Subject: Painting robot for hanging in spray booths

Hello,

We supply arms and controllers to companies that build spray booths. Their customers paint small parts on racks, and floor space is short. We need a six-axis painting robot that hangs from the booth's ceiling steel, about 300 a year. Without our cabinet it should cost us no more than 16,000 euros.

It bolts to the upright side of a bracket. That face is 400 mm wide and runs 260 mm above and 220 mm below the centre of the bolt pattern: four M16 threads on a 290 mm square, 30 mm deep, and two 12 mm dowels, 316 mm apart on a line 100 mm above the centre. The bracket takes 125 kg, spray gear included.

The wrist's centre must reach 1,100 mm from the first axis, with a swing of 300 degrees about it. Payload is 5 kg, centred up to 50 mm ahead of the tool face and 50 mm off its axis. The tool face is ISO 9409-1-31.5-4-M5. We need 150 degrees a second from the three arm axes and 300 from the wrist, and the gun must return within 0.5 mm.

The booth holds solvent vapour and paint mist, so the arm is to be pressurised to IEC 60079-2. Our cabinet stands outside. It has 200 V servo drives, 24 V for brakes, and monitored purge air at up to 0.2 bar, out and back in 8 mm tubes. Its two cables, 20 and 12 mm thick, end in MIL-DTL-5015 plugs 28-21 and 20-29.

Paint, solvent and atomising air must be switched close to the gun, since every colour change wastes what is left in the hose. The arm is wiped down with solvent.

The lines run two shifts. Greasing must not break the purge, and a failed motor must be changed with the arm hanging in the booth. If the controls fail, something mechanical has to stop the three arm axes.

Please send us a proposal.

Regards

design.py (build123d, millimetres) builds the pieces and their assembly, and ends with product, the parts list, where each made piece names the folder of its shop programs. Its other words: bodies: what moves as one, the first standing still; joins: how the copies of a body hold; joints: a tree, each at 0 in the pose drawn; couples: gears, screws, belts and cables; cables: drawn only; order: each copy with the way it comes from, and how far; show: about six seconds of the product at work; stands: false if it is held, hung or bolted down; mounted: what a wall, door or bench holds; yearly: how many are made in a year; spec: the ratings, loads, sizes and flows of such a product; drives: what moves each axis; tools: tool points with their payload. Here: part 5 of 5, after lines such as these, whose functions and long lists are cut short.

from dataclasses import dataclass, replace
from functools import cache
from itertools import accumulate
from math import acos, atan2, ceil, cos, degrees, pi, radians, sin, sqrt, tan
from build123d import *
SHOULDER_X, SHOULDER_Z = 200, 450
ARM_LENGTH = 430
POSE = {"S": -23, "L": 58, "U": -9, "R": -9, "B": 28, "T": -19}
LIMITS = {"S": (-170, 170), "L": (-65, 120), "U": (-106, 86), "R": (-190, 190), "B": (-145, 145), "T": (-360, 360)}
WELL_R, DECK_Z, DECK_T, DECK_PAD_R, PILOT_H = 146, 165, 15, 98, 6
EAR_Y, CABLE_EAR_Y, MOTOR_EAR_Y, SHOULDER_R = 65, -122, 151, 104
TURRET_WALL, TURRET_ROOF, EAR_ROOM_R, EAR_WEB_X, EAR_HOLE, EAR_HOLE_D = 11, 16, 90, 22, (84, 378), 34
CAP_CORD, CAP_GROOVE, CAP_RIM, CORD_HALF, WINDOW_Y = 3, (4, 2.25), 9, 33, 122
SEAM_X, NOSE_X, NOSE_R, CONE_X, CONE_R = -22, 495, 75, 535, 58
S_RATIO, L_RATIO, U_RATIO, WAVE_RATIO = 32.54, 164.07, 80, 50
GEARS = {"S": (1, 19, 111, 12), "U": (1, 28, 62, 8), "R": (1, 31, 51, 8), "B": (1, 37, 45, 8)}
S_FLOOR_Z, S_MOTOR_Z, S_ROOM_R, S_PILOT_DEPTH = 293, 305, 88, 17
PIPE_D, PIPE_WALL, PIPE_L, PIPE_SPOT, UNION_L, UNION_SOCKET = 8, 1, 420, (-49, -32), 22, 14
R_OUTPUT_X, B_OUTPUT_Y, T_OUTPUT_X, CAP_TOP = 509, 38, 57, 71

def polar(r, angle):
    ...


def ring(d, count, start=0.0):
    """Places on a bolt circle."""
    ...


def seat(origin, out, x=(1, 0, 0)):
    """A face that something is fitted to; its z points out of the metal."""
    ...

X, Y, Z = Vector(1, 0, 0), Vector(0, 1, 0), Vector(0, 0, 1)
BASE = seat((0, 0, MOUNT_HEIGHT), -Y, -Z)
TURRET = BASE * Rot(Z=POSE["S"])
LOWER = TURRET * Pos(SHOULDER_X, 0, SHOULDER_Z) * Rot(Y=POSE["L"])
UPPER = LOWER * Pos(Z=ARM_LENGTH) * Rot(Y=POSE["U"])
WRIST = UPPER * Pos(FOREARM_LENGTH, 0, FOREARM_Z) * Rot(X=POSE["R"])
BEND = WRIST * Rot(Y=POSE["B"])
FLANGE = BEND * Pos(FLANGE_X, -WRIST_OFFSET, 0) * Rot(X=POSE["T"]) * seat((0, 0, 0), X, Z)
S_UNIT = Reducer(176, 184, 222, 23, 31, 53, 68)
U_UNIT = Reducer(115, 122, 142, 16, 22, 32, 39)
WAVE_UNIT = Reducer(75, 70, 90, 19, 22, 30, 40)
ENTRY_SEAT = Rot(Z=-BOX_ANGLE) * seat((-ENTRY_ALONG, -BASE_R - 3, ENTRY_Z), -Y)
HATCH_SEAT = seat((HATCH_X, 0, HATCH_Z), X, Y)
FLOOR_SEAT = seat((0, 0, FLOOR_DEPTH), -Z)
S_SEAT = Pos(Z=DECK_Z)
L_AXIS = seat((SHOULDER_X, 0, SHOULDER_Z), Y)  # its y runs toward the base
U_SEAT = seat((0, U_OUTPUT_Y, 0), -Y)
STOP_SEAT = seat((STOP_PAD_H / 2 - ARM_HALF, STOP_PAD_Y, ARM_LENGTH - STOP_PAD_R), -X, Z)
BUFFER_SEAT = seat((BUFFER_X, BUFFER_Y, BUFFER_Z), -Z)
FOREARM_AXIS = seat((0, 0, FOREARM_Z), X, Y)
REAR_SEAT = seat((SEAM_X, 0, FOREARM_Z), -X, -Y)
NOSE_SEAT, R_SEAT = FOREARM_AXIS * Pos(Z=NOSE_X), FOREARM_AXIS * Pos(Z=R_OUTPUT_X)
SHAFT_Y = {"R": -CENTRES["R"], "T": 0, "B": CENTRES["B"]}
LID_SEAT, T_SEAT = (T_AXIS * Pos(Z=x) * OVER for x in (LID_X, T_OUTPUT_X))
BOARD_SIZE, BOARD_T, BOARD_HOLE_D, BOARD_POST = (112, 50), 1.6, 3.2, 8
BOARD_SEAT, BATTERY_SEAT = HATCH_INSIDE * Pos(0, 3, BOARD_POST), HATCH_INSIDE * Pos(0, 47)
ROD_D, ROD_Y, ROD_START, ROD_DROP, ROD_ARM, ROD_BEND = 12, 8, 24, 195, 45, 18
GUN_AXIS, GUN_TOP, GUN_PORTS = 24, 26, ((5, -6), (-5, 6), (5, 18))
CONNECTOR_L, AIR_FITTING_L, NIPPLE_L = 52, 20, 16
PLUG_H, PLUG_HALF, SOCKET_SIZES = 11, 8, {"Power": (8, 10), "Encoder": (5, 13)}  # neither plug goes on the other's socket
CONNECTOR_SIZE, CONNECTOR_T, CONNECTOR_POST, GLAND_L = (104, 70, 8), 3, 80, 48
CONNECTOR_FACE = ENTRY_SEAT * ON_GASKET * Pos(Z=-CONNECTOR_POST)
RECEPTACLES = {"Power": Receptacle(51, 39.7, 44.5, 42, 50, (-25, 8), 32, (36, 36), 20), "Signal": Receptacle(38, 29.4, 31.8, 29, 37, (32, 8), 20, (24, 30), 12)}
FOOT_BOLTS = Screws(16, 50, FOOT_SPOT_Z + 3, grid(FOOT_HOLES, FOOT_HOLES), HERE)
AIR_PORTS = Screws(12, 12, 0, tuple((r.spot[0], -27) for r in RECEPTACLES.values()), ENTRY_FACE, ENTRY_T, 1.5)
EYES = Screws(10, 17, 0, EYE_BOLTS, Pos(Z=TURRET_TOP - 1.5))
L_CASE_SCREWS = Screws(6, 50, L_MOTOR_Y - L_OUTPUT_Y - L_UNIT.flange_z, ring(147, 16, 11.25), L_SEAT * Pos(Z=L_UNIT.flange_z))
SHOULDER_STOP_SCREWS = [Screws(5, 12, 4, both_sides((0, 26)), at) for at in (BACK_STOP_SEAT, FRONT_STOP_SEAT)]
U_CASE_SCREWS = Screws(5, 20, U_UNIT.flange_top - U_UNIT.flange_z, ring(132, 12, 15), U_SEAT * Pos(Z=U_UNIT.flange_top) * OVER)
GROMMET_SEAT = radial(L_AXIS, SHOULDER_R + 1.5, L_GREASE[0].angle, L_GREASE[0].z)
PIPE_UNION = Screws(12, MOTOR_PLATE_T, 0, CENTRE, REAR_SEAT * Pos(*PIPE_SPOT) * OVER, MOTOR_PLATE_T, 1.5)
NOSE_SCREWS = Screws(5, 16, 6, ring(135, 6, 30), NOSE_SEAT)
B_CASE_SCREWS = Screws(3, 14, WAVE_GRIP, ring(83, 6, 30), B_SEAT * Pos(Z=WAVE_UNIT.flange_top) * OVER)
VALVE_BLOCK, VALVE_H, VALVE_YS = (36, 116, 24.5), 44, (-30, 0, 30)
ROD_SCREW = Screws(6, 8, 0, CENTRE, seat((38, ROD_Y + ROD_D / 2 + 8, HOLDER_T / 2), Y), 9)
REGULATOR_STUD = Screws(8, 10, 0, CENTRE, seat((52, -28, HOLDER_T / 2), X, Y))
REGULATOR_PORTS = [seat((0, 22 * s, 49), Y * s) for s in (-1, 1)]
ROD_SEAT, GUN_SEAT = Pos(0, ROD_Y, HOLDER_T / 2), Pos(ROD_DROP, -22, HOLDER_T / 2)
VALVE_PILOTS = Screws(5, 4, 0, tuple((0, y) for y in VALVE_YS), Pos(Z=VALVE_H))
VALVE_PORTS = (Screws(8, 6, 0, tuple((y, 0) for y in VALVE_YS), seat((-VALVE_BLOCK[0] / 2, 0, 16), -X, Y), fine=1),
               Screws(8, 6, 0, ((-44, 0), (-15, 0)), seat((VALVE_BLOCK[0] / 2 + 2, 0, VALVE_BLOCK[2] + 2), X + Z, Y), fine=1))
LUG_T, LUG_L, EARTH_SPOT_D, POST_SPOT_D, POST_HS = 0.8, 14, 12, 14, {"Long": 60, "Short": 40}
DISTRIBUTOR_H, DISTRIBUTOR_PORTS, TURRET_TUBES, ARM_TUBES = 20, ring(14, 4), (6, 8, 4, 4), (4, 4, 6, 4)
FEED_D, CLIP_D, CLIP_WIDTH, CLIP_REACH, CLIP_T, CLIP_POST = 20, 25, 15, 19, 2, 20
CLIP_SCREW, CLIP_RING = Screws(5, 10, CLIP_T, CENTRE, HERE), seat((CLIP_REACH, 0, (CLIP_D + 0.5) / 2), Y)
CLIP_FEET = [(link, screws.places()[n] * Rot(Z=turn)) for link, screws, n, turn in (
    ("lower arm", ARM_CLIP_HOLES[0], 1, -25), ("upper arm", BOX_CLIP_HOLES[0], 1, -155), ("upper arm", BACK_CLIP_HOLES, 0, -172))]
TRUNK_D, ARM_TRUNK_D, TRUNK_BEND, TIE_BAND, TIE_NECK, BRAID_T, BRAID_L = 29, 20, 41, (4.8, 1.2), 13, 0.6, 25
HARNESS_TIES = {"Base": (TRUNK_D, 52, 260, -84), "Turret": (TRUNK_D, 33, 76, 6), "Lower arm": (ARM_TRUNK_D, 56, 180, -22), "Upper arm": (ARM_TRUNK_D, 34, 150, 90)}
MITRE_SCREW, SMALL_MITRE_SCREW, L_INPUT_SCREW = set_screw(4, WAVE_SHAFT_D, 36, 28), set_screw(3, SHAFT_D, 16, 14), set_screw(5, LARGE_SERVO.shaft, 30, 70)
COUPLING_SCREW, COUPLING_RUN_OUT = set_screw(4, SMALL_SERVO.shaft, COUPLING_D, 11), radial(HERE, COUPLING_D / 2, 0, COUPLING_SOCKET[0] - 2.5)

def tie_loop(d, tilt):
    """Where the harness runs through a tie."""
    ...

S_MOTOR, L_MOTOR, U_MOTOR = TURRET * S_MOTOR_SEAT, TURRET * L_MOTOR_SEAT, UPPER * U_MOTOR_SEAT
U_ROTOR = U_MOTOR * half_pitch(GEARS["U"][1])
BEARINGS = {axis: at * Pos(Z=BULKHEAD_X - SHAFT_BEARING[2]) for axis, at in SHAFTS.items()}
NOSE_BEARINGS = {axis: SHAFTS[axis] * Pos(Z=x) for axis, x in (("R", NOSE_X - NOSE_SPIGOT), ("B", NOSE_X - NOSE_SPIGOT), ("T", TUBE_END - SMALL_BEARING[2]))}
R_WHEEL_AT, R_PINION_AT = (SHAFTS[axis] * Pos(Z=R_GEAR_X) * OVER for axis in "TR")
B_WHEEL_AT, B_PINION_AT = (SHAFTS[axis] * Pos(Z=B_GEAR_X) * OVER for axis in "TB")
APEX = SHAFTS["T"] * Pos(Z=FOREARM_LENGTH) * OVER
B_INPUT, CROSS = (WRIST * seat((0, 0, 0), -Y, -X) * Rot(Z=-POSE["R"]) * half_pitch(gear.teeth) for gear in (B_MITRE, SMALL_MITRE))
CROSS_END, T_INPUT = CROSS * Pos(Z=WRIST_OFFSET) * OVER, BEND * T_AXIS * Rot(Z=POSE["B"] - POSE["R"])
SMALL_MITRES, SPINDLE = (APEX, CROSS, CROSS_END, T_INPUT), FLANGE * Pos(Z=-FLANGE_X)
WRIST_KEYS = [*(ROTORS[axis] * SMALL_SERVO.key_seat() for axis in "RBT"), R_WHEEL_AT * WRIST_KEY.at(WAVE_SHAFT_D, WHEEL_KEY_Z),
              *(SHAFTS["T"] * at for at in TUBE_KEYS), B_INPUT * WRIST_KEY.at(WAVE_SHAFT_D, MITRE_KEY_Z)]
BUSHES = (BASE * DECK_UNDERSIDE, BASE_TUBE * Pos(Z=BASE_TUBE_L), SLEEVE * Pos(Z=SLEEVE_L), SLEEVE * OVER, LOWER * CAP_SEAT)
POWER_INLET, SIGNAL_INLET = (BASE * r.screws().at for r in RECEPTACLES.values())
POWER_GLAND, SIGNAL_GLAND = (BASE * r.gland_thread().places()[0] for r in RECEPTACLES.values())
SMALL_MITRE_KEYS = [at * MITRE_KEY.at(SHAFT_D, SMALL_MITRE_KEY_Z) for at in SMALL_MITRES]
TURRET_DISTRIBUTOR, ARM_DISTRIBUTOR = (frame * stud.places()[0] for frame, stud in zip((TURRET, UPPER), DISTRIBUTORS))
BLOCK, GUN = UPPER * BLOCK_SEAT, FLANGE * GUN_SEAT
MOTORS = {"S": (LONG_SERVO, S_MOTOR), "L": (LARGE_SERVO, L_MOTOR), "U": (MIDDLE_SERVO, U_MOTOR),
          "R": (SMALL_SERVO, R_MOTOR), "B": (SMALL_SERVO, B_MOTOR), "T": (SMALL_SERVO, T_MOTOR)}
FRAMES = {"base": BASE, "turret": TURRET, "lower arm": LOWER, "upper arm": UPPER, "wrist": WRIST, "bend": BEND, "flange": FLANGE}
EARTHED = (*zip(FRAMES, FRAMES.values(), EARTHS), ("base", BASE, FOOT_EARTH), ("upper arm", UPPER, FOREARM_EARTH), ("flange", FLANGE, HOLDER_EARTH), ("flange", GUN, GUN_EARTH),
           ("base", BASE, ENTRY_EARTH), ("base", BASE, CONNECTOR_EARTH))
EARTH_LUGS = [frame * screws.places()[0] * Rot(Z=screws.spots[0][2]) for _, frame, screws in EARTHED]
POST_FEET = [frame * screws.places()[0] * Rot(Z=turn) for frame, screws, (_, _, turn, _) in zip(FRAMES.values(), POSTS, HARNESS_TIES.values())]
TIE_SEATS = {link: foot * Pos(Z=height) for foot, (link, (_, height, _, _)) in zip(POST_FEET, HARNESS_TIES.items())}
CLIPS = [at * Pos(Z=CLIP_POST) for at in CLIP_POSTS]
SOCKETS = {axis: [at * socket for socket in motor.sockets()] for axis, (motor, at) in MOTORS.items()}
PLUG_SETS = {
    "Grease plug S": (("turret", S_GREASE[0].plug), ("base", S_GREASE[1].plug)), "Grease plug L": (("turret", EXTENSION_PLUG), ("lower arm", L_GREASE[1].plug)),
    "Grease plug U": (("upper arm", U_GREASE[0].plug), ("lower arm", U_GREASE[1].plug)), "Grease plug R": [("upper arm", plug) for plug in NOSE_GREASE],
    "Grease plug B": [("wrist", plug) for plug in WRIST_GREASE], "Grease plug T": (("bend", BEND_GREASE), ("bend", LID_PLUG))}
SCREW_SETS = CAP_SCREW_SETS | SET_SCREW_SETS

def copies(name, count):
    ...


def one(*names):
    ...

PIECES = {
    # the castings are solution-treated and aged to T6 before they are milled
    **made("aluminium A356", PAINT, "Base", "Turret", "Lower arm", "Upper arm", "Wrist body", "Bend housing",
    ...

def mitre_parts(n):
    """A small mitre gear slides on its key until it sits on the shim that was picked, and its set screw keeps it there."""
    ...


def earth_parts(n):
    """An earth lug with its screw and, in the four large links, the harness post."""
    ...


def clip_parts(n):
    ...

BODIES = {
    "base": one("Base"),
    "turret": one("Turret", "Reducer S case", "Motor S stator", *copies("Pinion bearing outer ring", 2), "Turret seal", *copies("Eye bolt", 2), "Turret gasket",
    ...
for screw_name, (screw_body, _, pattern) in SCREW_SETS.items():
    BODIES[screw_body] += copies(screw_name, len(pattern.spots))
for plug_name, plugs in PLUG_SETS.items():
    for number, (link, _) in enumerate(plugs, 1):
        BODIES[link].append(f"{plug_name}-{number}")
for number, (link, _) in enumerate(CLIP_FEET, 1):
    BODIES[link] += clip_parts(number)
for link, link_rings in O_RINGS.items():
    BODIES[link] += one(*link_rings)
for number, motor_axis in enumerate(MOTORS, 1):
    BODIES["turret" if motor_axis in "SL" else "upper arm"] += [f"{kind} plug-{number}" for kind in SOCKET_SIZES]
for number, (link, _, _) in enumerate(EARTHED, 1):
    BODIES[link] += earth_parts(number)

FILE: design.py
PRESSED = [
    ("Turret seal", "Turret"), ("Shoulder seal", "Turret"), ("Elbow seal", "Upper arm"), ("Flange seal", "Seal cap"),
    ("Base guard tube", "Base"), ("Shoulder sleeve", "Lower arm"), ("Elbow guard tube", "Lower arm"),
    *((name, "Upper arm") for name in copies("Shaft seal", 3) + copies("Shaft bearing outer ring", 3)),
    ("Front bearing inner ring-3", "Twist shaft"), ("Stop pin", "Base"), ("Tool dowel", "Tool flange"),
    *((name, "Upper arm") for name in copies("Plate dowel", 2) + copies("Nose dowel", 2)),
    *zip(copies("Harness bush", 5), ("Base", "Base guard tube", "Shoulder sleeve", "Shoulder sleeve", "Lower arm")),
    *zip(copies("Front bearing outer ring", 3), ("Nose cone", "Nose cone", "Bend tube")),
    *((name, host) for kind, host in (("Tube bearing outer", "Reducer R input"), ("Thin bearing outer", "Reducer B input"), ("Pinion bearing inner", "Pinion S"))
      for name in copies(f"{kind} ring", 2)),
    *zip(copies("Pinion pin", 2), ("Roll shaft", "Bend shaft")), ("Elbow bush", "Upper arm"), ("Extension grommet", "Turret"),
    *((f"{kind} plug-{n}", f"Motor {axis} stator") for n, axis in enumerate(MOTORS, 1) for kind in SOCKET_SIZES),
]


# ---------------------------------------------------------------- joints and gearing
def point(at, *xyz):
    return [round(c, 3) for c in (at * Pos(*xyz or (0, 0, 0))).position]


def way(at, along=Z):
    return [round(c, 6) for c in (at * Pos(along)).position - at.position]


def hinge(name, on, at, moves=None):
    entry = {"name": name, "type": "hinge", "on": on, "moves": moves or name, "at": point(at), "axis": way(at)}
    return entry | ({"range": [limit - POSE[name] for limit in LIMITS[name]]} if name in LIMITS else {})


def geared(follows, drive, ratio, *between, **words):
    return {"follows": follows, "drive": drive, "ratio": ratio, "between": one(*between), **words}


JOINTS = [
    hinge("S", "base", BASE * S_SEAT * Pos(Z=S_UNIT.flange_z), "turret"), hinge("L", "turret", TURRET * L_CASE_SCREWS.at, "lower arm"),
    hinge("U", "lower arm", UPPER * U_CASE_SCREWS.at, "upper arm"), hinge("R", "upper arm", UPPER * R_SEAT * Pos(Z=WAVE_UNIT.flange_z), "wrist"),
    hinge("B", "wrist", WRIST * B_CASE_SCREWS.at, "bend"), hinge("T", "bend", SPINDLE * Pos(Z=T_OUTPUT_X - 5), "flange"),
    hinge("gear S", "turret", TURRET * S_SEAT * Pos(Z=S_UNIT.flange_z)), hinge("rotor S", "turret", S_MOTOR), hinge("rotor L", "turret", L_MOTOR),
    hinge("gear U", "upper arm", UPPER * U_SEAT * Pos(Z=U_UNIT.flange_z)), hinge("rotor U", "upper arm", U_MOTOR),
    hinge("gear R", "upper arm", UPPER * R_SEAT), *(hinge(f"rotor {axis}", "upper arm", BEARINGS[axis]) for axis in "RB"),
    # The bend tube and the twist shaft lie on axis R and turn with the wrist as it rolls, so their angles count from the wrist.
    hinge("gear B", "wrist", UPPER * R_SEAT), hinge("rotor T", "wrist", NOSE_BEARINGS["T"]),
    hinge("input B", "wrist", B_INPUT * Pos(Z=B_OUTPUT_Y)), hinge("cross shaft", "wrist", CROSS * Pos(Z=B_OUTPUT_Y)), hinge("input T", "bend", T_INPUT * Pos(Z=T_OUTPUT_X / 2)),
]

# The wrist's axes are coupled, and the controller turns motor B by -45/37 (R - 51 B) and motor T by R - B - 50 T.
COUPLES = [
    geared("gear S", "S", -S_RATIO, "Reducer S input", "Reducer S carrier", unit=True),
    geared("rotor L", "L", L_RATIO, "Reducer L input", "Reducer L carrier", unit=True),
    geared("gear U", "U", U_RATIO + 1, "Reducer U input", "Reducer U output", unit=True),
    geared("gear R", "R", WAVE_RATIO + 1, "Reducer R input", "Reducer R case", unit=True),
    geared("input B", "B", -WAVE_RATIO - 1, "Reducer B input", "Reducer B case", unit=True),
    geared("gear B", "input B", 1, "Bend mitre gear-1", "Bend mitre gear-2"),
    *(geared(f"rotor {axis}", f"gear {axis}", -wheel / pinion, f"Pinion {axis}", f"Gear {axis}") for axis, (_, pinion, wheel, _) in GEARS.items()),
    geared("input T", "T", -WAVE_RATIO, "Reducer T input", "Reducer T flexspline", unit=True),
    geared("cross shaft", "input T", 1, "Small mitre gear-3", "Small mitre gear-4"),
    geared("rotor T", "cross shaft", 1, "Small mitre gear-1", "Small mitre gear-2"),
]
# Rated and peak torque at the joint, and speed. Torque is the motor's through the gearing (cycloidal 80%, strain wave 70%), or the gearing's limit where that is less.
#   axis  motor N m    ratio  rpm at full speed  limit
#   S     3.18 / 9.55  190    5860               reducer 490 / 1225
#   L     2.39 / 7.16  164    5060
#   U     1.27 / 3.82  179    5530               reducer 153 / 395
#   R     0.32 / 0.95  84     5030
#   B     0.32 / 0.95  62     4240
#   T     0.32 / 0.95  50     4170               reducer 5.4 / 18
RATINGS = {"S": (483, 1225, 185), "L": (313, 930, 185), "U": (153, 395, 185), "R": (18, 55, 360), "B": (13, 40, 410), "T": (5.4, 18, 500)}


# ---------------------------------------------------------------- order of assembly
def put(at, travel, *names, then=None):
    """A step that comes in along the z of a seat (from behind it, if travel is negative); then: the rest of the way out."""
    first = Z if travel > 0 else -Z
    if then:
        return {"put": one(*names), "path": [way(at, Z * travel), then]}
    return {"put": one(*names), "from": way(at, first), "travel": abs(travel)}


def group(name, first, *steps):
    return {"group": name, "steps": [{"put": one(*first)}, *steps]}


def screw_in(name, travel=60):
    _, frame, screws = SCREW_SETS[name]
    return put(frame * screws.at, travel, *copies(name, len(screws.spots)))


def close_up(at, travel, gasket_name, cover, screws):
    return put(at, travel, gasket_name), put(at, travel, cover), screw_in(screws, travel)


def both_rings(name, n):
    return f"{name} inner ring-{n}", f"{name} outer ring-{n}"


def motor_parts(axis):
    return f"Motor {axis} stator", f"Motor {axis} rotor"


def reducer_parts(axis, *parts):
    return [f"Reducer {axis} {part}" for part in ("case", *parts)]


SIDEWAYS = seat((0, 0, 0), X, Y)


def plug_in(axis):
    at, n = MOTORS[axis][1], [*MOTORS].index(axis) + 1
    return put(at * SIDEWAYS, 6, *(f"{kind} plug-{n}" for kind in SOCKET_SIZES), then=way(at, Z * 120))


def hollow_reducer(axis, output, at):
    return group(f"reducer {axis}", reducer_parts(axis, output, "input"), put(at, 30, f"Gear {axis}"), screw_in(f"Gear screw {axis}"))


def fit_motor(axis, *steps):
    """Its plugs' housings are clipped over the harness's crimped contacts once these have been drawn in."""
    at = MOTORS[axis][1]
    return (group(f"motor {axis}", motor_parts(axis), put(at, -50, f"Motor O-ring {axis}"), *steps),
            put(at, 240, f"@motor {axis}"), screw_in(f"Motor screw {axis}", 200), plug_in(axis))


def geared_motor(axis, key, gear, screw, rotor):
    return fit_motor(axis, put(rotor * SIDEWAYS, 50, key), put(rotor, -50, gear), screw_in(screw))


def earth(n, travel=200):
    return [put(EARTH_LUGS[n - 1], travel, name) for name in earth_parts(n)[:2]]


def harness_post(n):
    return put(POST_FEET[n - 1], 200, earth_parts(n)[2])


def draw_harness(size, *numbers):
    """The harness goes through a joint on a draw cord, until these of its braids lie there."""
    return {"put": [f"{size} harness braid-{n}" for n in numbers], "in_place": "threaded"}


def tie_harness(link):
    """It is tied to the link's post, and its earth lug screwed down."""
    return {"put": one(f"{link} harness tie"), "in_place": "tied"}, *earth([*HARNESS_TIES].index(link) + 1)


def wrist_key(n):
    return put(WRIST_KEYS[n - 1], 70, f"Wrist key-{n}")


def shimmed_mitre(n):
    at, (shim, key, gear, screw) = SMALL_MITRES[n - 1], mitre_parts(n)
    return put(at, -30, shim), put(SMALL_MITRE_KEYS[n - 1], 60, key), put(at, -30, gear), put(at * SMALL_MITRE_SCREW.at, 60, screw)


def keyed_mitre(n, at):
    return put(at, -30, f"Bend shim-{n}"), wrist_key(5 + n), put(at, -50, f"Bend mitre gear-{n}"), put(at * MITRE_SCREW.at, 50, f"Mitre screw-{n}")


def grease(name):
    return [put(FRAMES[body] * plug.at, 30, f"{name}-{n}") for n, (body, plug) in enumerate(PLUG_SETS[name], 1)]


FORWARD = UPPER * FOREARM_AXIS
WRIST_ORDER = (
    group("reducer T", reducer_parts("T", "flexspline", "input"), *shimmed_mitre(4), put(SPINDLE, 20, "Tool flange"), screw_in("Flange screw")),
    put(SPINDLE, 80, "@reducer T"),
    group("seal cap", ["Seal cap"], put(SPINDLE, 20, "Flange seal")), put(SPINDLE, 50, "@seal cap"), screw_in("Seal cap screw"),
    group("reducer B", reducer_parts("B", "flexspline", "input"), put(CROSS, -20, *both_rings("Thin bearing", 1)), put(CROSS, 20, *both_rings("Thin bearing", 2)),
          put(CROSS, 100, "Cross shaft"), *shimmed_mitre(2), *shimmed_mitre(3), *keyed_mitre(2, B_INPUT)),
    put(CROSS, -50, "Case O-ring B"), put(CROSS, -100, "@reducer B"), screw_in("Case screw B", 80),
    put(CROSS, -50, "Output O-ring B"), put(CROSS, -80, "Wrist body"), screw_in("Flexspline screw B", 110),
    group("twist shaft", ["Twist shaft"], put(FORWARD, 30, *both_rings("Front bearing", 3)), *shimmed_mitre(1)),
    group("reducer R", reducer_parts("R", "flexspline", "input"), put(FORWARD, -20, *both_rings("Tube bearing", 1)), put(FORWARD, 20, *both_rings("Tube bearing", 2)),
          put(FORWARD, 120, "Bend tube"), *keyed_mitre(1, APEX), put(FORWARD, 600, "@twist shaft")),
    put(FORWARD, -30, "Case O-ring R"), put(FORWARD, -80, "@reducer R"), screw_in("Case screw R"),
    group("nose cone", ["Nose cone"], put(FORWARD, 40, "Output O-ring R"), *(put(FORWARD, -20, *both_rings("Front bearing", n)) for n in (1, 2))),
    put(FORWARD, -560, "@nose cone"), screw_in("Flexspline screw R"),
    wrist_key(4), put(FORWARD, -510, "Gear R"), screw_in("Gear screw R", 80), wrist_key(5), put(FORWARD, -490, "Gear B"), screw_in("Gear screw B", 80),
    *close_up(BEND * LID_SEAT, 40, "Lid gasket", "Wrist lid", "Lid screw"), *grease("Grease plug B"), *grease("Grease plug T"),
)
ORDER = [
    {"put": one("Base")}, put(BASE, 120, "Base guard tube"), *(put(BUSHES[n - 1], 200, f"Harness bush-{n}") for n in (1, 2)), put(BASE, 120, "Stop pin"),
    put(BASE, 160, "Output O-ring S"), harness_post(1), *earth(5),
    group("turret", ["Turret"], put(TURRET, 200, "Turret seal"), put(TURRET * L_AXIS, 20, "Shoulder seal", then=way(TURRET, Z * 160)),
          harness_post(2), put(TURRET, 200, "Turret purge distributor"), screw_in("Turret stop screw"), put(TURRET, 60, *copies("Eye bolt", 2)),
          *(put(TURRET * screws.at, 160, *names) for n, screws in enumerate(SHOULDER_STOP_SCREWS)
            for names in ([f"Shoulder stop pad-{n + 1}"], copies("Shoulder stop screw", 4)[2 * n:2 * n + 2])),
          put(TURRET, -40, "Case O-ring S"), hollow_reducer("S", "carrier", TURRET), put(TURRET, -80, "@reducer S"), screw_in("Case screw S", 80)),
    put(BASE, 180, "@turret"), screw_in("Carrier screw S", 200),
    # The harness is wired to the receptacles and tested on the bench; its far ends are bare crimped contacts. It goes in one joint at a time, with every cover off.
    group("connector plate", ["Connector plate"], put(POWER_INLET, 40, "Power receptacle", "Signal receptacle"), put(POWER_INLET, 40, *copies("Receptacle screw", 8)),
          *earth(10, 30), put(POWER_INLET, 40, "Power connector", "Signal connector")),
    group("entry", ["Entry plate"], put(POWER_GLAND, 40, "Power gland", "Signal gland", *copies("Air fitting", 2)), *earth(9, 30),
          put(POWER_GLAND, -30, *copies("Connector post", 3)), put(POWER_GLAND, -70, "@connector plate"), screw_in("Connector plate screw")),
    # First by the entry into the base, where it is coiled through the open floor, and up axis S out of the turret's top.
    put(BASE * ENTRY_SEAT, 40, "Entry gasket"), draw_harness("Wide", 1, 2), *tie_harness("Base"), put(BASE * ENTRY_SEAT, 130, "@entry"), screw_in("Entry screw", 80),
    group("lower arm", ["Lower arm"], put(LOWER * STOP_SEAT, 40, "Stop pad"), screw_in("Stop screw"), put(LOWER * U_SEAT, 140, "Elbow guard tube"),
          put(L_MOTOR, 20, "Harness bush-5"), put(L_MOTOR, 40, "Output O-ring L"), put(U_MOTOR, 140, "Output O-ring U"), harness_post(3)),
    put(LOWER, 260, "@lower arm"),
    group("sleeve", ["Shoulder sleeve"], *(put(BUSHES[n - 1], 20, f"Harness bush-{n}") for n in (3, 4))), put(L_MOTOR, 250, "@sleeve"),
    # Then along the cable ear and the sleeve, straight out of the empty seat of reducer L; from there back into the hub, up the arm and out of its window.
    draw_harness("Narrow", 1), *tie_harness("Turret"), *tie_harness("Lower arm"),
    group("pinion S", ["Pinion S"], put(S_MOTOR, -50, *both_rings("Pinion bearing", 1)), put(S_MOTOR, 20, *both_rings("Pinion bearing", 2))),
    put(S_MOTOR, 240, "@pinion S"), put(S_MOTOR, 200, "Pinion ring"), *fit_motor("S"),
    put(L_MOTOR, 100, "Case O-ring L"), put(L_MOTOR, 130, *reducer_parts("L", "carrier")), screw_in("Carrier screw L", 140),
    put(L_MOTOR, 80, "Adapter O-ring"), put(L_MOTOR, 80, "Motor adapter"), screw_in("Case screw L", 100),
    *(put(TURRET * GROMMET_SEAT, 50, name) for name in ("Extension grommet", "Grease extension")),
    *geared_motor("L", "Large key", "Reducer L input", "Input screw L", L_MOTOR),
    group("upper arm", ["Upper arm"], put(U_MOTOR, -100, "Elbow bush"), put(U_MOTOR, -90, "Elbow seal"), harness_post(4), put(U_MOTOR, 90, "Arm purge distributor"),
          put(FORWARD, 20, *copies("Nose dowel", 2)), put(FORWARD, -20, *copies("Plate dowel", 2)), put(UPPER * BUFFER_SEAT, 40, "Forearm buffer"),
          put(U_MOTOR, -80, "Case O-ring U"), hollow_reducer("U", "output", U_MOTOR), put(U_MOTOR, -110, "@reducer U"), screw_in("Case screw U", 90)),
    put(U_MOTOR, 170, "@upper arm"), screw_in("Output screw U"),
    # Last straight through the elbow, out of motor U's empty room, and from there up the web to the box's open rear.
    draw_harness("Narrow", 2, 3), *tie_harness("Upper arm"), *geared_motor("U", "Small key", "Pinion U", "Pinion screw U", U_ROTOR),
    put(FORWARD, 80, *copies("Shaft seal", 3)), *(put(FORWARD, 80, *both_rings("Shaft bearing", n)) for n in (1, 2, 3)),
    put(FORWARD, 80, "Bearing retainer"), screw_in("Retainer screw", 80),
    group("bend shaft", ["Bend shaft"], put(FORWARD, 70, "Pinion B"), put(B_PINION_AT * SIDEWAYS, 40, "Pinion pin-2")), put(FORWARD, 520, "@bend shaft"),
    group("roll shaft", ["Roll shaft"], put(FORWARD, 70, "Pinion R"), put(R_PINION_AT * SIDEWAYS, 40, "Pinion pin-1")), put(FORWARD, 520, "@roll shaft"),
    group("wrist", ["Bend housing"], *WRIST_ORDER), put(FORWARD, 30, "Nose O-ring"), put(FORWARD, 520, "@wrist"),
    *(step for axis in "SLUR" for step in grease(f"Grease plug {axis}")),
    *(put(FORWARD, 18, f"Nose screw-{n}", then=way(FORWARD, Vector(*spot))) for n, spot in enumerate(NOSE_SCREWS.spots, 1)),
    group("motor plate", ["Motor plate"], put(FORWARD, 30, "Pipe union"), put(FORWARD, 30, "Purge pipe")), put(FORWARD, -PIPE_L - 30, "@motor plate"), screw_in("Motor plate screw"),
    *(step for n, axis in enumerate("RBT", 1) for step in (
        group(f"motor {axis}", motor_parts(axis), wrist_key(n), put(FORWARD, 40, f"Coupling-{n}"), put(FORWARD * COUPLING_SCREW.at, 30, f"Coupling screw-{n}")),
        put(FORWARD, -170, f"@motor {axis}"))),
    put(FORWARD, -130, *copies("Wrist motor screw", 6)), *map(plug_in, "RBT"),
    put(UPPER, 30, "Access plug"),
    *close_up(UPPER * REAR_SEAT, 160, "Rear gasket", "Rear cover", "Rear cover screw"),
    *close_up(U_MOTOR, 100, "Elbow gasket", "Elbow motor cover", "Elbow cover screw"),
    *close_up(L_MOTOR, 60, "Cap O-ring", "Elbow cap", "Elbow cap screw"),
    *close_up(L_MOTOR, 150, "Shoulder gasket", "Shoulder motor cover", "Shoulder cover screw"),
    *close_up(TURRET, 60, "Turret gasket", "Turret cover", "Turret cover screw"),
    group("hatch", ["Hatch"], put(BASE * BOARD_SEAT, 20, *copies("Board post", 4)), put(BASE * BOARD_SEAT, 20, "Encoder board"), screw_in("Board screw"),
          put(BASE * BOARD_SEAT, 30, "Battery pack"), screw_in("Battery screw")),
    *close_up(BASE * HATCH_SEAT, 50, "Hatch gasket", "@hatch", "Hatch screw"),
    *close_up(BASE * FLOOR_SEAT, 40, "Floor gasket", "Floor plate", "Floor screw"),
    *(put(BASE, travel, f"{name}-{n}", then=way(BASE, Vector(*spot) / 2)) for name, travel in (("Foot washer", 6), ("Foot bolt", 53)) for n, spot in enumerate(FOOT_BOLTS.spots, 1)),
    put(FLANGE, 20, "Tool dowel"), put(FLANGE, 30, "Gun holder"), screw_in("Tool screw"), put(FLANGE * REGULATOR_STUD.at, 30, "Paint regulator"),
    put(FLANGE * REGULATOR_STUD.at, 90, "Gun rod"), screw_in("Rod screw", 20), put(FLANGE * ROD_SCREW.at, -70, "Spray gun"), screw_in("Gun screw"),
    put(BLOCK, 30, "Valve plate"), screw_in("Valve plate screw"),
    group("valves", ["Valve block"], put(BLOCK, 20, *copies("Elbow fitting", 3)),
          *(put(BLOCK * ports.at, 20, *copies("Hose nipple", 5)[n:n + 3]) for ports, n in zip(VALVE_PORTS, (0, 3)))),
    put(BLOCK, 60, "@valves"), screw_in("Valve screw"), *earth(6, 30), *earth(7, 30), *earth(8, 30),
    *(put(at, 40, name) for n, at in enumerate(CLIPS, 1) for name in clip_parts(n)),
]


# ---------------------------------------------------------------- harness and hoses
def on(body, *spots):
    """Stations in a link, as (x, y, z) or, with a direction, (x, y, z, direction)."""
    at = FRAMES[body]
    return [(body, Vector(point(at, *spot[:3])), Vector(way(at, Vector(spot[3]).normalized())) if spot[3:] else None) for spot in spots]


def port(body, at, z, sense=1, x=0, y=0):
    """A station on the axis of a plug or fitting."""
    return body, Vector(point(at, x, y, z)), Vector(way(at)) * sense


def faired(stations):
    """Stations without a direction take it from their neighbours."""
    spots = [spot for _, spot, _ in stations]
    legs = [(b - a).normalized() for a, b in zip(spots, spots[1:])]
    return [(body, spot, heading or (a + b).normalized()) for (body, spot, heading), a, b in zip(stations, legs[:1] + legs, legs + legs[-1:])]


def cable(d, finish, *stations):
    return {"d": d, "finish": finish, "through": [[body, [round(c, 2) for c in spot], [round(c, 4) for c in heading]] for body, spot, heading in faired(stations)]}


def beside(stations, u, v):
    """One strand of a bundle, u and v off its middle."""
    line, normal = [], Vector(way(BASE))
    for body, spot, heading in faired(stations):
        normal = (normal - heading * normal.dot(heading)).normalized() if not line else normal - (line[-1][2] + heading) * (normal.dot(heading) / (1 + line[-1][2].dot(heading)))
        line.append((body, spot + normal * u + heading.cross(normal) * v, heading))
    return line


def tie(station, r, anchor, anchor_r):
    """A cable tie round a bundle of radius r and the post or rod beside it."""
    body, spot, heading = station
    out = anchor - spot - heading * (anchor - spot).dot(heading)
    u, v = out.normalized(), heading.cross(out).normalized()
    loop = [(spot + v * r, -u), (spot - u * r, -v), (spot - v * r, u), (anchor - v * anchor_r, u), (anchor + u * anchor_r, v), (anchor + v * anchor_r, -u)]
    return cable(1.5, "white plastic", *((body, *step) for step in (*loop, loop[0])))


def tape(station, d):
    """A wrap of tape round a bundle."""
    body, spot, heading = station
    return cable(d + 2, "black plastic", *((body, spot + heading * z, heading) for z in (-9, 9)))


def bend(body, start, heading, toward):
    """Three stations on a quarter circle of the harness."""
    turns = [radians(angle) for angle in (0, 45, 90)]
    return on(body, *((*(Vector(start) + (heading * sin(a) + toward * (1 - cos(a))) * TRUNK_BEND), heading * cos(a) + toward * sin(a)) for a in turns))


def laid(radius, start, **sizes):
    """The places of strands that lie side by side on a circle."""
    return {name: polar(radius, start + 360 * (end - d / 2) / sum(sizes.values())) for (name, d), end in zip(sizes.items(), accumulate(sizes.values()))}


# Robot cable with thin ETFE insulation, made to twist 360 degrees a metre in bends of 7.5 diameters:
# cores of 0.75 mm2 for motors S and L, 0.5 for U, 0.25 for the wrist
POWER_DS, SIGNAL_D, EARTH_D = {"S": 8, "L": 8, "U": 5, "R": 4.5, "B": 4.5, "T": 4.5}, 4.5, 3.5
# The harness's middle: a free coil in the base, up the guard tube, through the cable ear and the shoulder sleeve, along the lower arm, under its cap,
# through the elbow and into the box. It is tied once in each link, twists between the ties, and branches only beyond them.
TIED = [port(link.lower(), TIE_SEATS[link] * tie_loop(d, tilt), 0) for link, (d, _, _, tilt) in HARNESS_TIES.items()]
SHOULDER_RUN, EAR_WAY = (-63, -47), Vector(0.8, 0, 0.6)  # where it lies on axis L, and how it comes along the cable ear
ELBOW_RUN, WEB_WAY = (56, -8), Vector(0.5, 0, 0.87).normalized()  # where it lies on axis U, and how it leaves for the web
TRUNK = (TIED[:1] + on("base", *((*polar(r, angle), z) for r, angle, z in ((110, 30, 80), (112, -40, 56), (112, -110, 46), (104, -170, 46), (62, -212, 52))))
         + on("base", (0, 0, 112, Z), (0, 0, DECK_Z - DECK_T, Z)) + on("turret", (0, 0, S_MOTOR_Z + 4, Z)) + TIED[1:2]
         + on("turret", (42, -56, 386), (110, -96, 392)) + bend("turret", Vector(SHOULDER_X, SHOULDER_RUN[0] - TRUNK_BEND, SHOULDER_Z) - EAR_WAY * TRUNK_BEND, EAR_WAY, Y)
         + bend("lower arm", (0, SHOULDER_RUN[1], 0), Y, Z) + on("lower arm", (-13, -8, 254, Z)) + TIED[2:3]
         + bend("lower arm", (-12, ELBOW_RUN[0], ARM_LENGTH - WINDOW_Y), Y, Vector(0.15, 0, 1).normalized())
         + bend("lower arm", (0, ELBOW_RUN[0] + TRUNK_BEND, ARM_LENGTH - TRUNK_BEND), Z, -Y)
         + bend("upper arm", (0, ELBOW_RUN[1], 0), -Y, WEB_WAY)[:2] + TIED[3:] + on("upper arm", (32, -42, 96, Z)))
TIES = [TRUNK.index(station) for station in TIED]
# Where each strand lies in the bundle, up to the turret's tie and beyond it; capitals are power cables, small letters encoder cables.
# They fill a third of the bushes on axes S and U.
STRANDS = {"air": (0, 0), "earth": (-12.2, 0), **dict(zip("SURBTL", ring(16.2, 6))), **dict(zip("surbtl", ring(24, 6, -30)))}
ARM_STRANDS = {"U": (0, 0), **laid(6.8, -45, **dict.fromkeys("uBtT", SIGNAL_D), air=6, earth=EARTH_D, **dict.fromkeys("rRb", SIGNAL_D))}
# spare length lets the hatch come 150 off the base with every plug in, and the entry plate far enough to undo the cabinet's plugs
SERVICE_LOOP = on("base", (110, -22, 124), (25, -62, 126), (-45, -35, 128), (-78, 35, 120))
ENTRY_LOOP = on("base", (-120, 9, 106), (-124, 60, 100), (-106, 90, 98), (-71, 103, 100))
# the board's sockets: one for each encoder, the controller's, and two for the battery, so that a new pack is plugged in before the old one comes off
ENCODER_SOCKETS, SIGNAL_SOCKET, BATTERY_SOCKETS = {axis: (16 * k - 40, -6) for k, axis in enumerate(MOTORS)}, (0, 17), ((30, 17), (40, 17))
BOARD_TOP = BASE * BOARD_SEAT * Pos(Z=BOARD_T)
AIR_INLET, AIR_OUTLET = (BASE * place for place in AIR_PORTS.places())


def strand(name, start=0, end=len(TRUNK)):
    """A cable's stations along the harness."""
    split = TIES[1] + 1
    beyond = beside(TRUNK, *ARM_STRANDS[name])[split:] if name in ARM_STRANDS else []
    return (beside(TRUNK, *STRANDS[name])[:split] + beyond)[start:end + 1]


def to_ear(rise):
    """Round the web in the turret, and through the hole to motor L's room."""
    x, z = EAR_HOLE[0], EAR_HOLE[1] + rise
    return on("turret", (0, 62, z, Y), (50, 101, z, (1, 0.1, 0)), (x, MOTOR_EAR_Y - 12, z, (0.15, 1, 0)))


def to_motor(axis, socket):
    """Socket 0 is for power and brake, socket 1 for the encoder."""
    body, name = "turret" if axis in "SL" else "upper arm", axis.lower() if socket else axis
    end = TIES[1] if axis in "SL" else TIES[3] if axis == "U" else len(TRUNK)
    lead = to_ear(7 * socket - 2) if axis == "L" else []
    if name == "L":  # round to its plug
        lead += on(body, (101, 164, 381), (158, 172, 406))
    if axis == "U":  # round the post
        lead = on(body, *((x, y - 5 * socket, z + socket) for x, y, z in ((41, -47, 54), (59, -42, 29), (33, -31, -7))))
    if axis in SHAFT_Y:
        lead = on(body, (SEAM_X + 6, SHAFT_Y[axis] * 0.6 + 14 * socket - 14, 140, (-1, (SHAFT_Y[axis] + 41) / 160, 0.15)))
    return [*strand(name, end=end), *lead, port(body, SOCKETS[axis][socket], -PLUG_HALF, x=PLUG_H / 2)]


def earth_lug(n, sense=1):
    return port(EARTHED[n][0], EARTH_LUGS[n], LUG_L, sense, 6.5)


def earth_wires():
    """From the power receptacle to the base's lug; from there to entry plate and connector plate, and on from link to link;
    from the foot to the booth; and from the forearm along the hoses to the gun."""
    below_plate = port("base", BASE * CONNECTOR_FACE, 0, 1, 12, -42)
    return [[port("base", POWER_INLET, -16, -1, 0, 14), *on("base", (-122, 20, 122), (-128, 65, 118), (-85, 70, 104), (-45, 5, 104)), earth_lug(0, -1)],
            [earth_lug(0), *on("base", (-20, -25, 95), (-45, 0, 76), (-75, -20, 66)), below_plate, earth_lug(8, -1)],
            [earth_lug(8), *on("base", (-109, -45, 59), (-99, -5, 55), (-81, -9, 71)), earth_lug(9, -1)],
            [earth_lug(0), *on("base", (-62, 20, 108), (-60, 80, 104)), *strand("earth", 0, TIES[1]), *on("turret", (0, 20, 364)), earth_lug(1, -1)],
            [earth_lug(1), *strand("earth", TIES[1] + 1, TIES[2] + 1), *on("lower arm", (4, 95, 320), (16, 104, 346)), earth_lug(2, -1)],
            [earth_lug(2), *on("lower arm", (18, 105, 342), (13, 85, 314), (23, 38, 287), (5, 0, 269)), *strand("earth", TIES[2], TIES[3]),
             *on("upper arm", (28, -63, 62), (1, -78, 54)), earth_lug(3, -1)],
            [earth_lug(4), *on("base", (90, 173, 48), (82, 186, 30, -Z), (82, 186, 0, -Z))],
            [earth_lug(5), *on("upper arm", (325, 76, 240)), *GUN_HOSE[:-1], *on("flange", (105, 32, 10), (75, 10, 52)), earth_lug(6, -1)],
            [earth_lug(6), *on("flange", (110, -2, 60), (165, -14, 70)), earth_lug(7, -1)]]


def purge_tubes():
    """Each tube as its diameter and stations: the feed, and from the two distributors one to the far end of every room."""
    def mouth(body, at, n, sense=1):
        return port(body, at, DISTRIBUTOR_H, sense, *DISTRIBUTOR_PORTS[n])

    turret, arm = ("turret", TURRET_DISTRIBUTOR), ("upper arm", ARM_DISTRIBUTOR)
    union = UPPER * PIPE_UNION.at
    return [(8, port("base", AIR_INLET, -AIR_PORTS.length, -1), *on("base", (-138, -42, 57), (-128, 12, 73)), *ENTRY_LOOP[1:], *strand("air", 0, TIES[1]),
             *on("turret", (1, -5, 383), (11, 17, 398), (24, 42, 383)), mouth(*turret, 1, -1)),
            (4, mouth(*turret, 2), *on("turret", (-20, 52, 420), (-100, 40, 455))),
            (4, mouth(*turret, 3), *to_ear(-8), *on("turret", (150, 225, 385), (250, 255, 420), (255, 260, 490))),
            (6, mouth(*turret, 0), *strand("air", TIES[1] + 1, TIES[3]), *on("upper arm", (32, -55, 55), (34, -75, 58), (29, -112, 45), (-4, -118, 21), (-34, -80, 21)), mouth(*arm, 2, -1)),
            (4, mouth(*arm, 3), *on("upper arm", (-42, -128, -15))),
            (4, mouth(*arm, 1), *on("upper arm", (-24, -53, 47), (-5, -42, 72), (4, -37, 107), (SEAM_X + 4, -45, 130, -X), (-135, -45, 135, -X))),
            (4, mouth(*arm, 0), *on("upper arm", (-10, -56, 38, (1, 0, 0.8)), (14, -26, 84, Z), (6, -13, 126), (-33, 9, 132), (-50, 34, 138)),
             port("upper arm", union, -PIPE_UNION.length))]


def valve_port(face, n, sense=1):
    return port("upper arm", BLOCK * VALVE_PORTS[face].places()[n], NIPPLE_L, sense)


def valve_pilot(n):
    return port("upper arm", BLOCK * VALVE_PILOTS.places()[n] * seat((0, 0, 12), -X, Y), 16)


def gun_port(n):
    return port("flange", GUN * seat((0, *GUN_PORTS[n]), -X, Y), 30, -1)


WRAP, BLACK = "#b9c0d2 plastic", "black rubber"
# where the feed bundle is tied and where tubes leave it, and the ends of the gun's bundle
FEED_TIE, FEED_BEND, FEED_TOP, FEED_END = (65, 100, 500), (174, 97, 216), (216, -19, 235), (296, -42, 234)
CLIPPED = [port(link, at * CLIP_RING, 0) for (link, _), at in zip(CLIP_FEET, CLIPS)]
GUN_HOSE_D, GUN_HOSE_START, GUN_HOSE_BEND, GUN_HOSE_END = 16, (375, 90, 250), (85, 22, -30), (125, 2, -18)
REGULATOR_IN, REGULATOR_OUT = (FLANGE * REGULATOR_STUD.at * at for at in REGULATOR_PORTS)
GUN_HOSE = faired(on("upper arm", GUN_HOSE_START, (415, 125, 260), (500, 160, 275), (615, 170, 265), (725, 150, 240), (755, 120, 195), (735, 60, 115), (715, -40, 50))
                  + on("bend", (150, -130, -40), (70, -182, -32), (40, -194, 25)) + on("flange", GUN_HOSE_BEND, (*GUN_HOSE_END, X)))
# The feed's free span across axis L is 500 long. That across axis U is 620, and bows out beside the elbow, so that it folds in a wide loop
FEED = faired(on("base", (-255, -120, 0, Z))
              + on("turret", (-200, -200, 255), (-205, -155, 330), (-215, -75, 445), (-190, 30, 535), (-110, 115, 570), (-48, 153, 551), (8, 148, 519), FEED_TIE,
                   (134, 40, 547), (229, -25, 663), (291, 4, 681)) + on("lower arm", (-80, 82, 216)) + CLIPPED[:1] + on("lower arm", (130, 133, 250), (165, 194, 308))
              + on("upper arm", (121, 223, -62), (31, 136, 58)) + CLIPPED[1:2] + on("upper arm", (62, 114, 151), (124, 118, 175), FEED_BEND)
              + CLIPPED[2:] + on("upper arm", FEED_TOP, FEED_END))
# the two conduits and the purge air's tubes run together to the bracket's hole
CONDUIT_D = 24
CONDUITS = [faired([port("base", gland, GLAND_L), *on("base", *spots)]) for gland, spots in (
    (POWER_GLAND, ((-230, -219, 145), (-264, -205, 214), (-268, -98, 246), (-290, 15, 232), (-310, 60, 130), (-310, 60, 0))),
    (SIGNAL_GLAND, ((-180, -256, 158), (-222, -228, 238), (-256, -118, 268), (-320, 0, 252), (-340, 45, 130), (-340, 45, 0))))]
AIR_RUN = on("base", (-185, -205, 150), (-212, -172, 212), (-234, -100, 258), (-288, 10, 258), (-322, 66, 215), (-330, 76, 125), (-330, 76, 0))
# Supply, all from the cabinet outside the booth, through two Ex glands to two receptacles of different sizes in the purged base:
#   200 V three-phase from six servo amplifiers, and 24 V for the brakes, on the power receptacle's 37 contacts of 13 A; one cable a motor (U, V, W, earth,
#     two brake cores) and the earth wire: motor S 5.7 A (14.5 peak, for a second), L 4.4 A (13.4), U 2.8 A (8.5), R, B and T 0.9 A (2.9);
#     brakes 0.3 A each, each on its own output
#   5 V 1.2 A and six serial pairs on the signal receptacle's 17 contacts, to the encoder board; one cable from there to each encoder (0.15 A)
#   3.6 V from the battery pack, through the board, keeps the encoders' count
# The stop buttons, the booth door and the purge pressure switch open the cabinet's contactors, which cuts the drives and lets the brakes close.
# The cabinet holds the breakers. An earth wire links entry plate, connector plate, base, turret, both arms, gun holder and gun, and the foot has its own to the booth's steel.
# Purge air is let out in the turret cover, both motor covers, the rear cover and the forearm's end. It flows back through the joints, and leaves by
# the base's second fitting for the pressure switch unit, which is mounted apart.
# The feed bundle brings paint, solvent and atomising air to the three valves, with their pilot air. Paint or solvent goes on through the regulator
# to the gun, atomising air straight to it, and the red trigger tube passes the valves by. Within a wrap the tubes are one cable
CABLES = [
    *(cable(EARTH_D, "#9ab52a plastic", *stations) for stations in earth_wires()),
    *(cable(POWER_DS[axis], BLACK, *beside([port("base", POWER_INLET, -16, -1), *ENTRY_LOOP], *STRANDS[axis]), *to_motor(axis, 0)) for axis in MOTORS),
    *(cable(SIGNAL_D, "grey plastic", port("base", BOARD_TOP, 0, 1, *spot), *beside(SERVICE_LOOP, *lay), *to_motor(axis, 1))
      for (axis, spot), lay in zip(ENCODER_SOCKETS.items(), ring(2 * SIGNAL_D, 6))),
    cable(8, "grey plastic", port("base", SIGNAL_INLET, -16, -1), *on("base", (-52, -10, 98), (-35, 40, 104), (15, 66, 116), (62, 38, 122), (110, -5, 122)),
          port("base", BOARD_TOP, 0, -1, *SIGNAL_SOCKET)),
    *(cable(1.5, finish, port("base", BASE * BATTERY_SEAT, 17, 1, 20 + x), port("base", BOARD_TOP * Pos(x, 0), 0, -1, *BATTERY_SOCKETS[0])) for x, finish in ((-1, "red plastic"), (1, BLACK))),
    *(cable(d, "blue plastic", *stations) for d, *stations in purge_tubes()),
    *(cable(r.cable, BLACK, port("base", plug, CONNECTOR_L), port("base", gland, GLAND_L))
      for r, plug, gland in zip(RECEPTACLES.values(), (POWER_INLET, SIGNAL_INLET), (POWER_GLAND, SIGNAL_GLAND))),
    *(cable(CONDUIT_D, finish, *stations) for finish, stations in zip(("#8d9296 plastic", "#b4b8bc plastic"), CONDUITS)),
    *(cable(8, BLACK, port("base", at, AIR_FITTING_L), *on("base", spot), *beside(AIR_RUN, 0, lay))
      for at, spot, lay in ((AIR_INLET, (-185, -190, 84), 4), (AIR_OUTLET, (-156, -205, 88), -4))),
    # the wrapped bundle of paint and air hoses, the valves' tubes, and the hoses to the gun
    cable(FEED_D, WRAP, *FEED),
    *(cable(6, "white plastic", *on("upper arm", (*start, X)), valve_port(0, n, -1)) for n, start in enumerate((FEED_END, FEED_TOP))),
    cable(8, "white plastic", valve_port(0, 2), *on("upper arm", (280, 38, 268), (225, 65, 270), FEED_BEND)),
    cable(6, BLACK, valve_pilot(0), *on("upper arm", (315, -20, 295), (255, 10, 310), (185, 15, 280), (185, -18, 258), FEED_TOP)),
    cable(6, BLACK, valve_pilot(1), *on("upper arm", (305, 45, 292), (245, 85, 300), (190, 50, 270), (190, -5, 250), FEED_TOP)),
    cable(6, BLACK, valve_pilot(2), *on("upper arm", (315, 85, 283), (255, 120, 280), (200, 112, 260), FEED_BEND)),
    cable(10, "#a9afb4 plastic", valve_port(1, 0), *on("upper arm", (450, -30, 278), (500, 10, 295), (495, 60, 300), (440, 90, 285), GUN_HOSE_START)),
    cable(10, "#a9afb4 plastic", valve_port(1, 1), *on("upper arm", (440, -5, 274), (472, 28, 284), (462, 65, 282), (420, 80, 266), GUN_HOSE_START)),
    cable(4, "red plastic", *on("upper arm", (*FEED_END, (1, 0.5, -0.4)), (312, 0, 222, Y), (325, 60, 230), (*GUN_HOSE_START, (1, 0.6, 0.2)))),
    cable(GUN_HOSE_D, WRAP, *GUN_HOSE),
    cable(6, "white plastic", *on("flange", GUN_HOSE_BEND, (98, -8, -34)), port("flange", REGULATOR_IN, 0, -1)),
    cable(6, BLACK, port("flange", REGULATOR_OUT, 0), *on("flange", (122, -24, 46)), gun_port(2)),
    *(cable(d, finish, *on("flange", (*GUN_HOSE_END, X)), gun_port(n)) for n, (d, finish) in enumerate(((4, "red plastic"), (6, BLACK)))),
    # tape binds both bundles; ties hold the conduits together, and the bundles to an eye bolt, to the outer valve and to the gun's rod
    *(tape(station, d) for stations, d in ((FEED[2:6], FEED_D), (GUN_HOSE[1:6], GUN_HOSE_D)) for station in stations),

    *(tie(CONDUITS[0][n], CONDUIT_D / 2 + 1, CONDUITS[1][n][1], CONDUIT_D / 2 + 1) for n in (1, 3, 4)),
    tie(*on("turret", (*FEED_TIE, (0.6, -0.8, 0))), 11, (TURRET * EYES.places()[0] * Pos(Z=40.5)).position, 6),
    tie(*on("upper arm", (*GUN_HOSE_START, X)), 9, (BLOCK * Pos(0, VALVE_YS[2], VALVE_H - 6)).position, 12.5),
    tie(*on("flange", (*GUN_HOSE_END, X)), 9, (FLANGE * ROD_SEAT * Pos(GUN_HOSE_END[0], 0)).position, ROD_D / 2 + 1),
]

product = {
    "name": "Ceiling-hung six-axis painting robot",
    "yearly": 300,
    "pieces": PIECES,
    "bodies": BODIES,
    "joins": [*([*one(*pair), "press"] for pair in PRESSED), [*one("Purge pipe", "Pipe union"), "crimp"],
              *([*one(f"{link} harness tie"), earth_parts(n)[2], "tie"] for n, link in enumerate(HARNESS_TIES, 1))],
    "joints": JOINTS,
    "couples": COUPLES,
    "drives": [{"joint": axis, "by": one(*motor_parts(axis)), "rated": rated, "peak": peak, "speed": speed, "brake": True} | ({"with": "R"} if axis in "BT" else {})
               for axis, (rated, peak, speed) in RATINGS.items()],
    "tools": [{"on": "Tool flange-1", "at": point(FLANGE), "payload_kg": 5}],
    "cables": CABLES,
    "order": ORDER,
    "show": [{"move": {"S": 12, "L": -20, "U": 8, "R": 25, "B": -45, "T": 20}, "seconds": 1.2},
             {"move": {"S": 30, "L": 25, "U": -45, "R": 70, "B": -90, "T": -30}, "seconds": 1.6},
             {"move": {"S": -5, "L": -15, "U": 25, "R": -20, "B": 60, "T": 60}, "seconds": 2},
             {"move": {"S": 0, "L": 0, "U": 0, "R": 0, "B": 0, "T": 0}, "seconds": 1.2}],
    "stands": False,
    "mounted": one("Base", *copies("Foot bolt", 4)),
    # 110 kg for the robot, and 2 kg for gun, regulator and valves
    "spec": {"grams": 112000, "mates": [["Tool flange-1", "PCD 31.5"]],
             "flows": [{"of": "air", "bar": 0.2, "in": point(AIR_INLET), "out": point(AIR_OUTLET), "bore": 5}]},
}
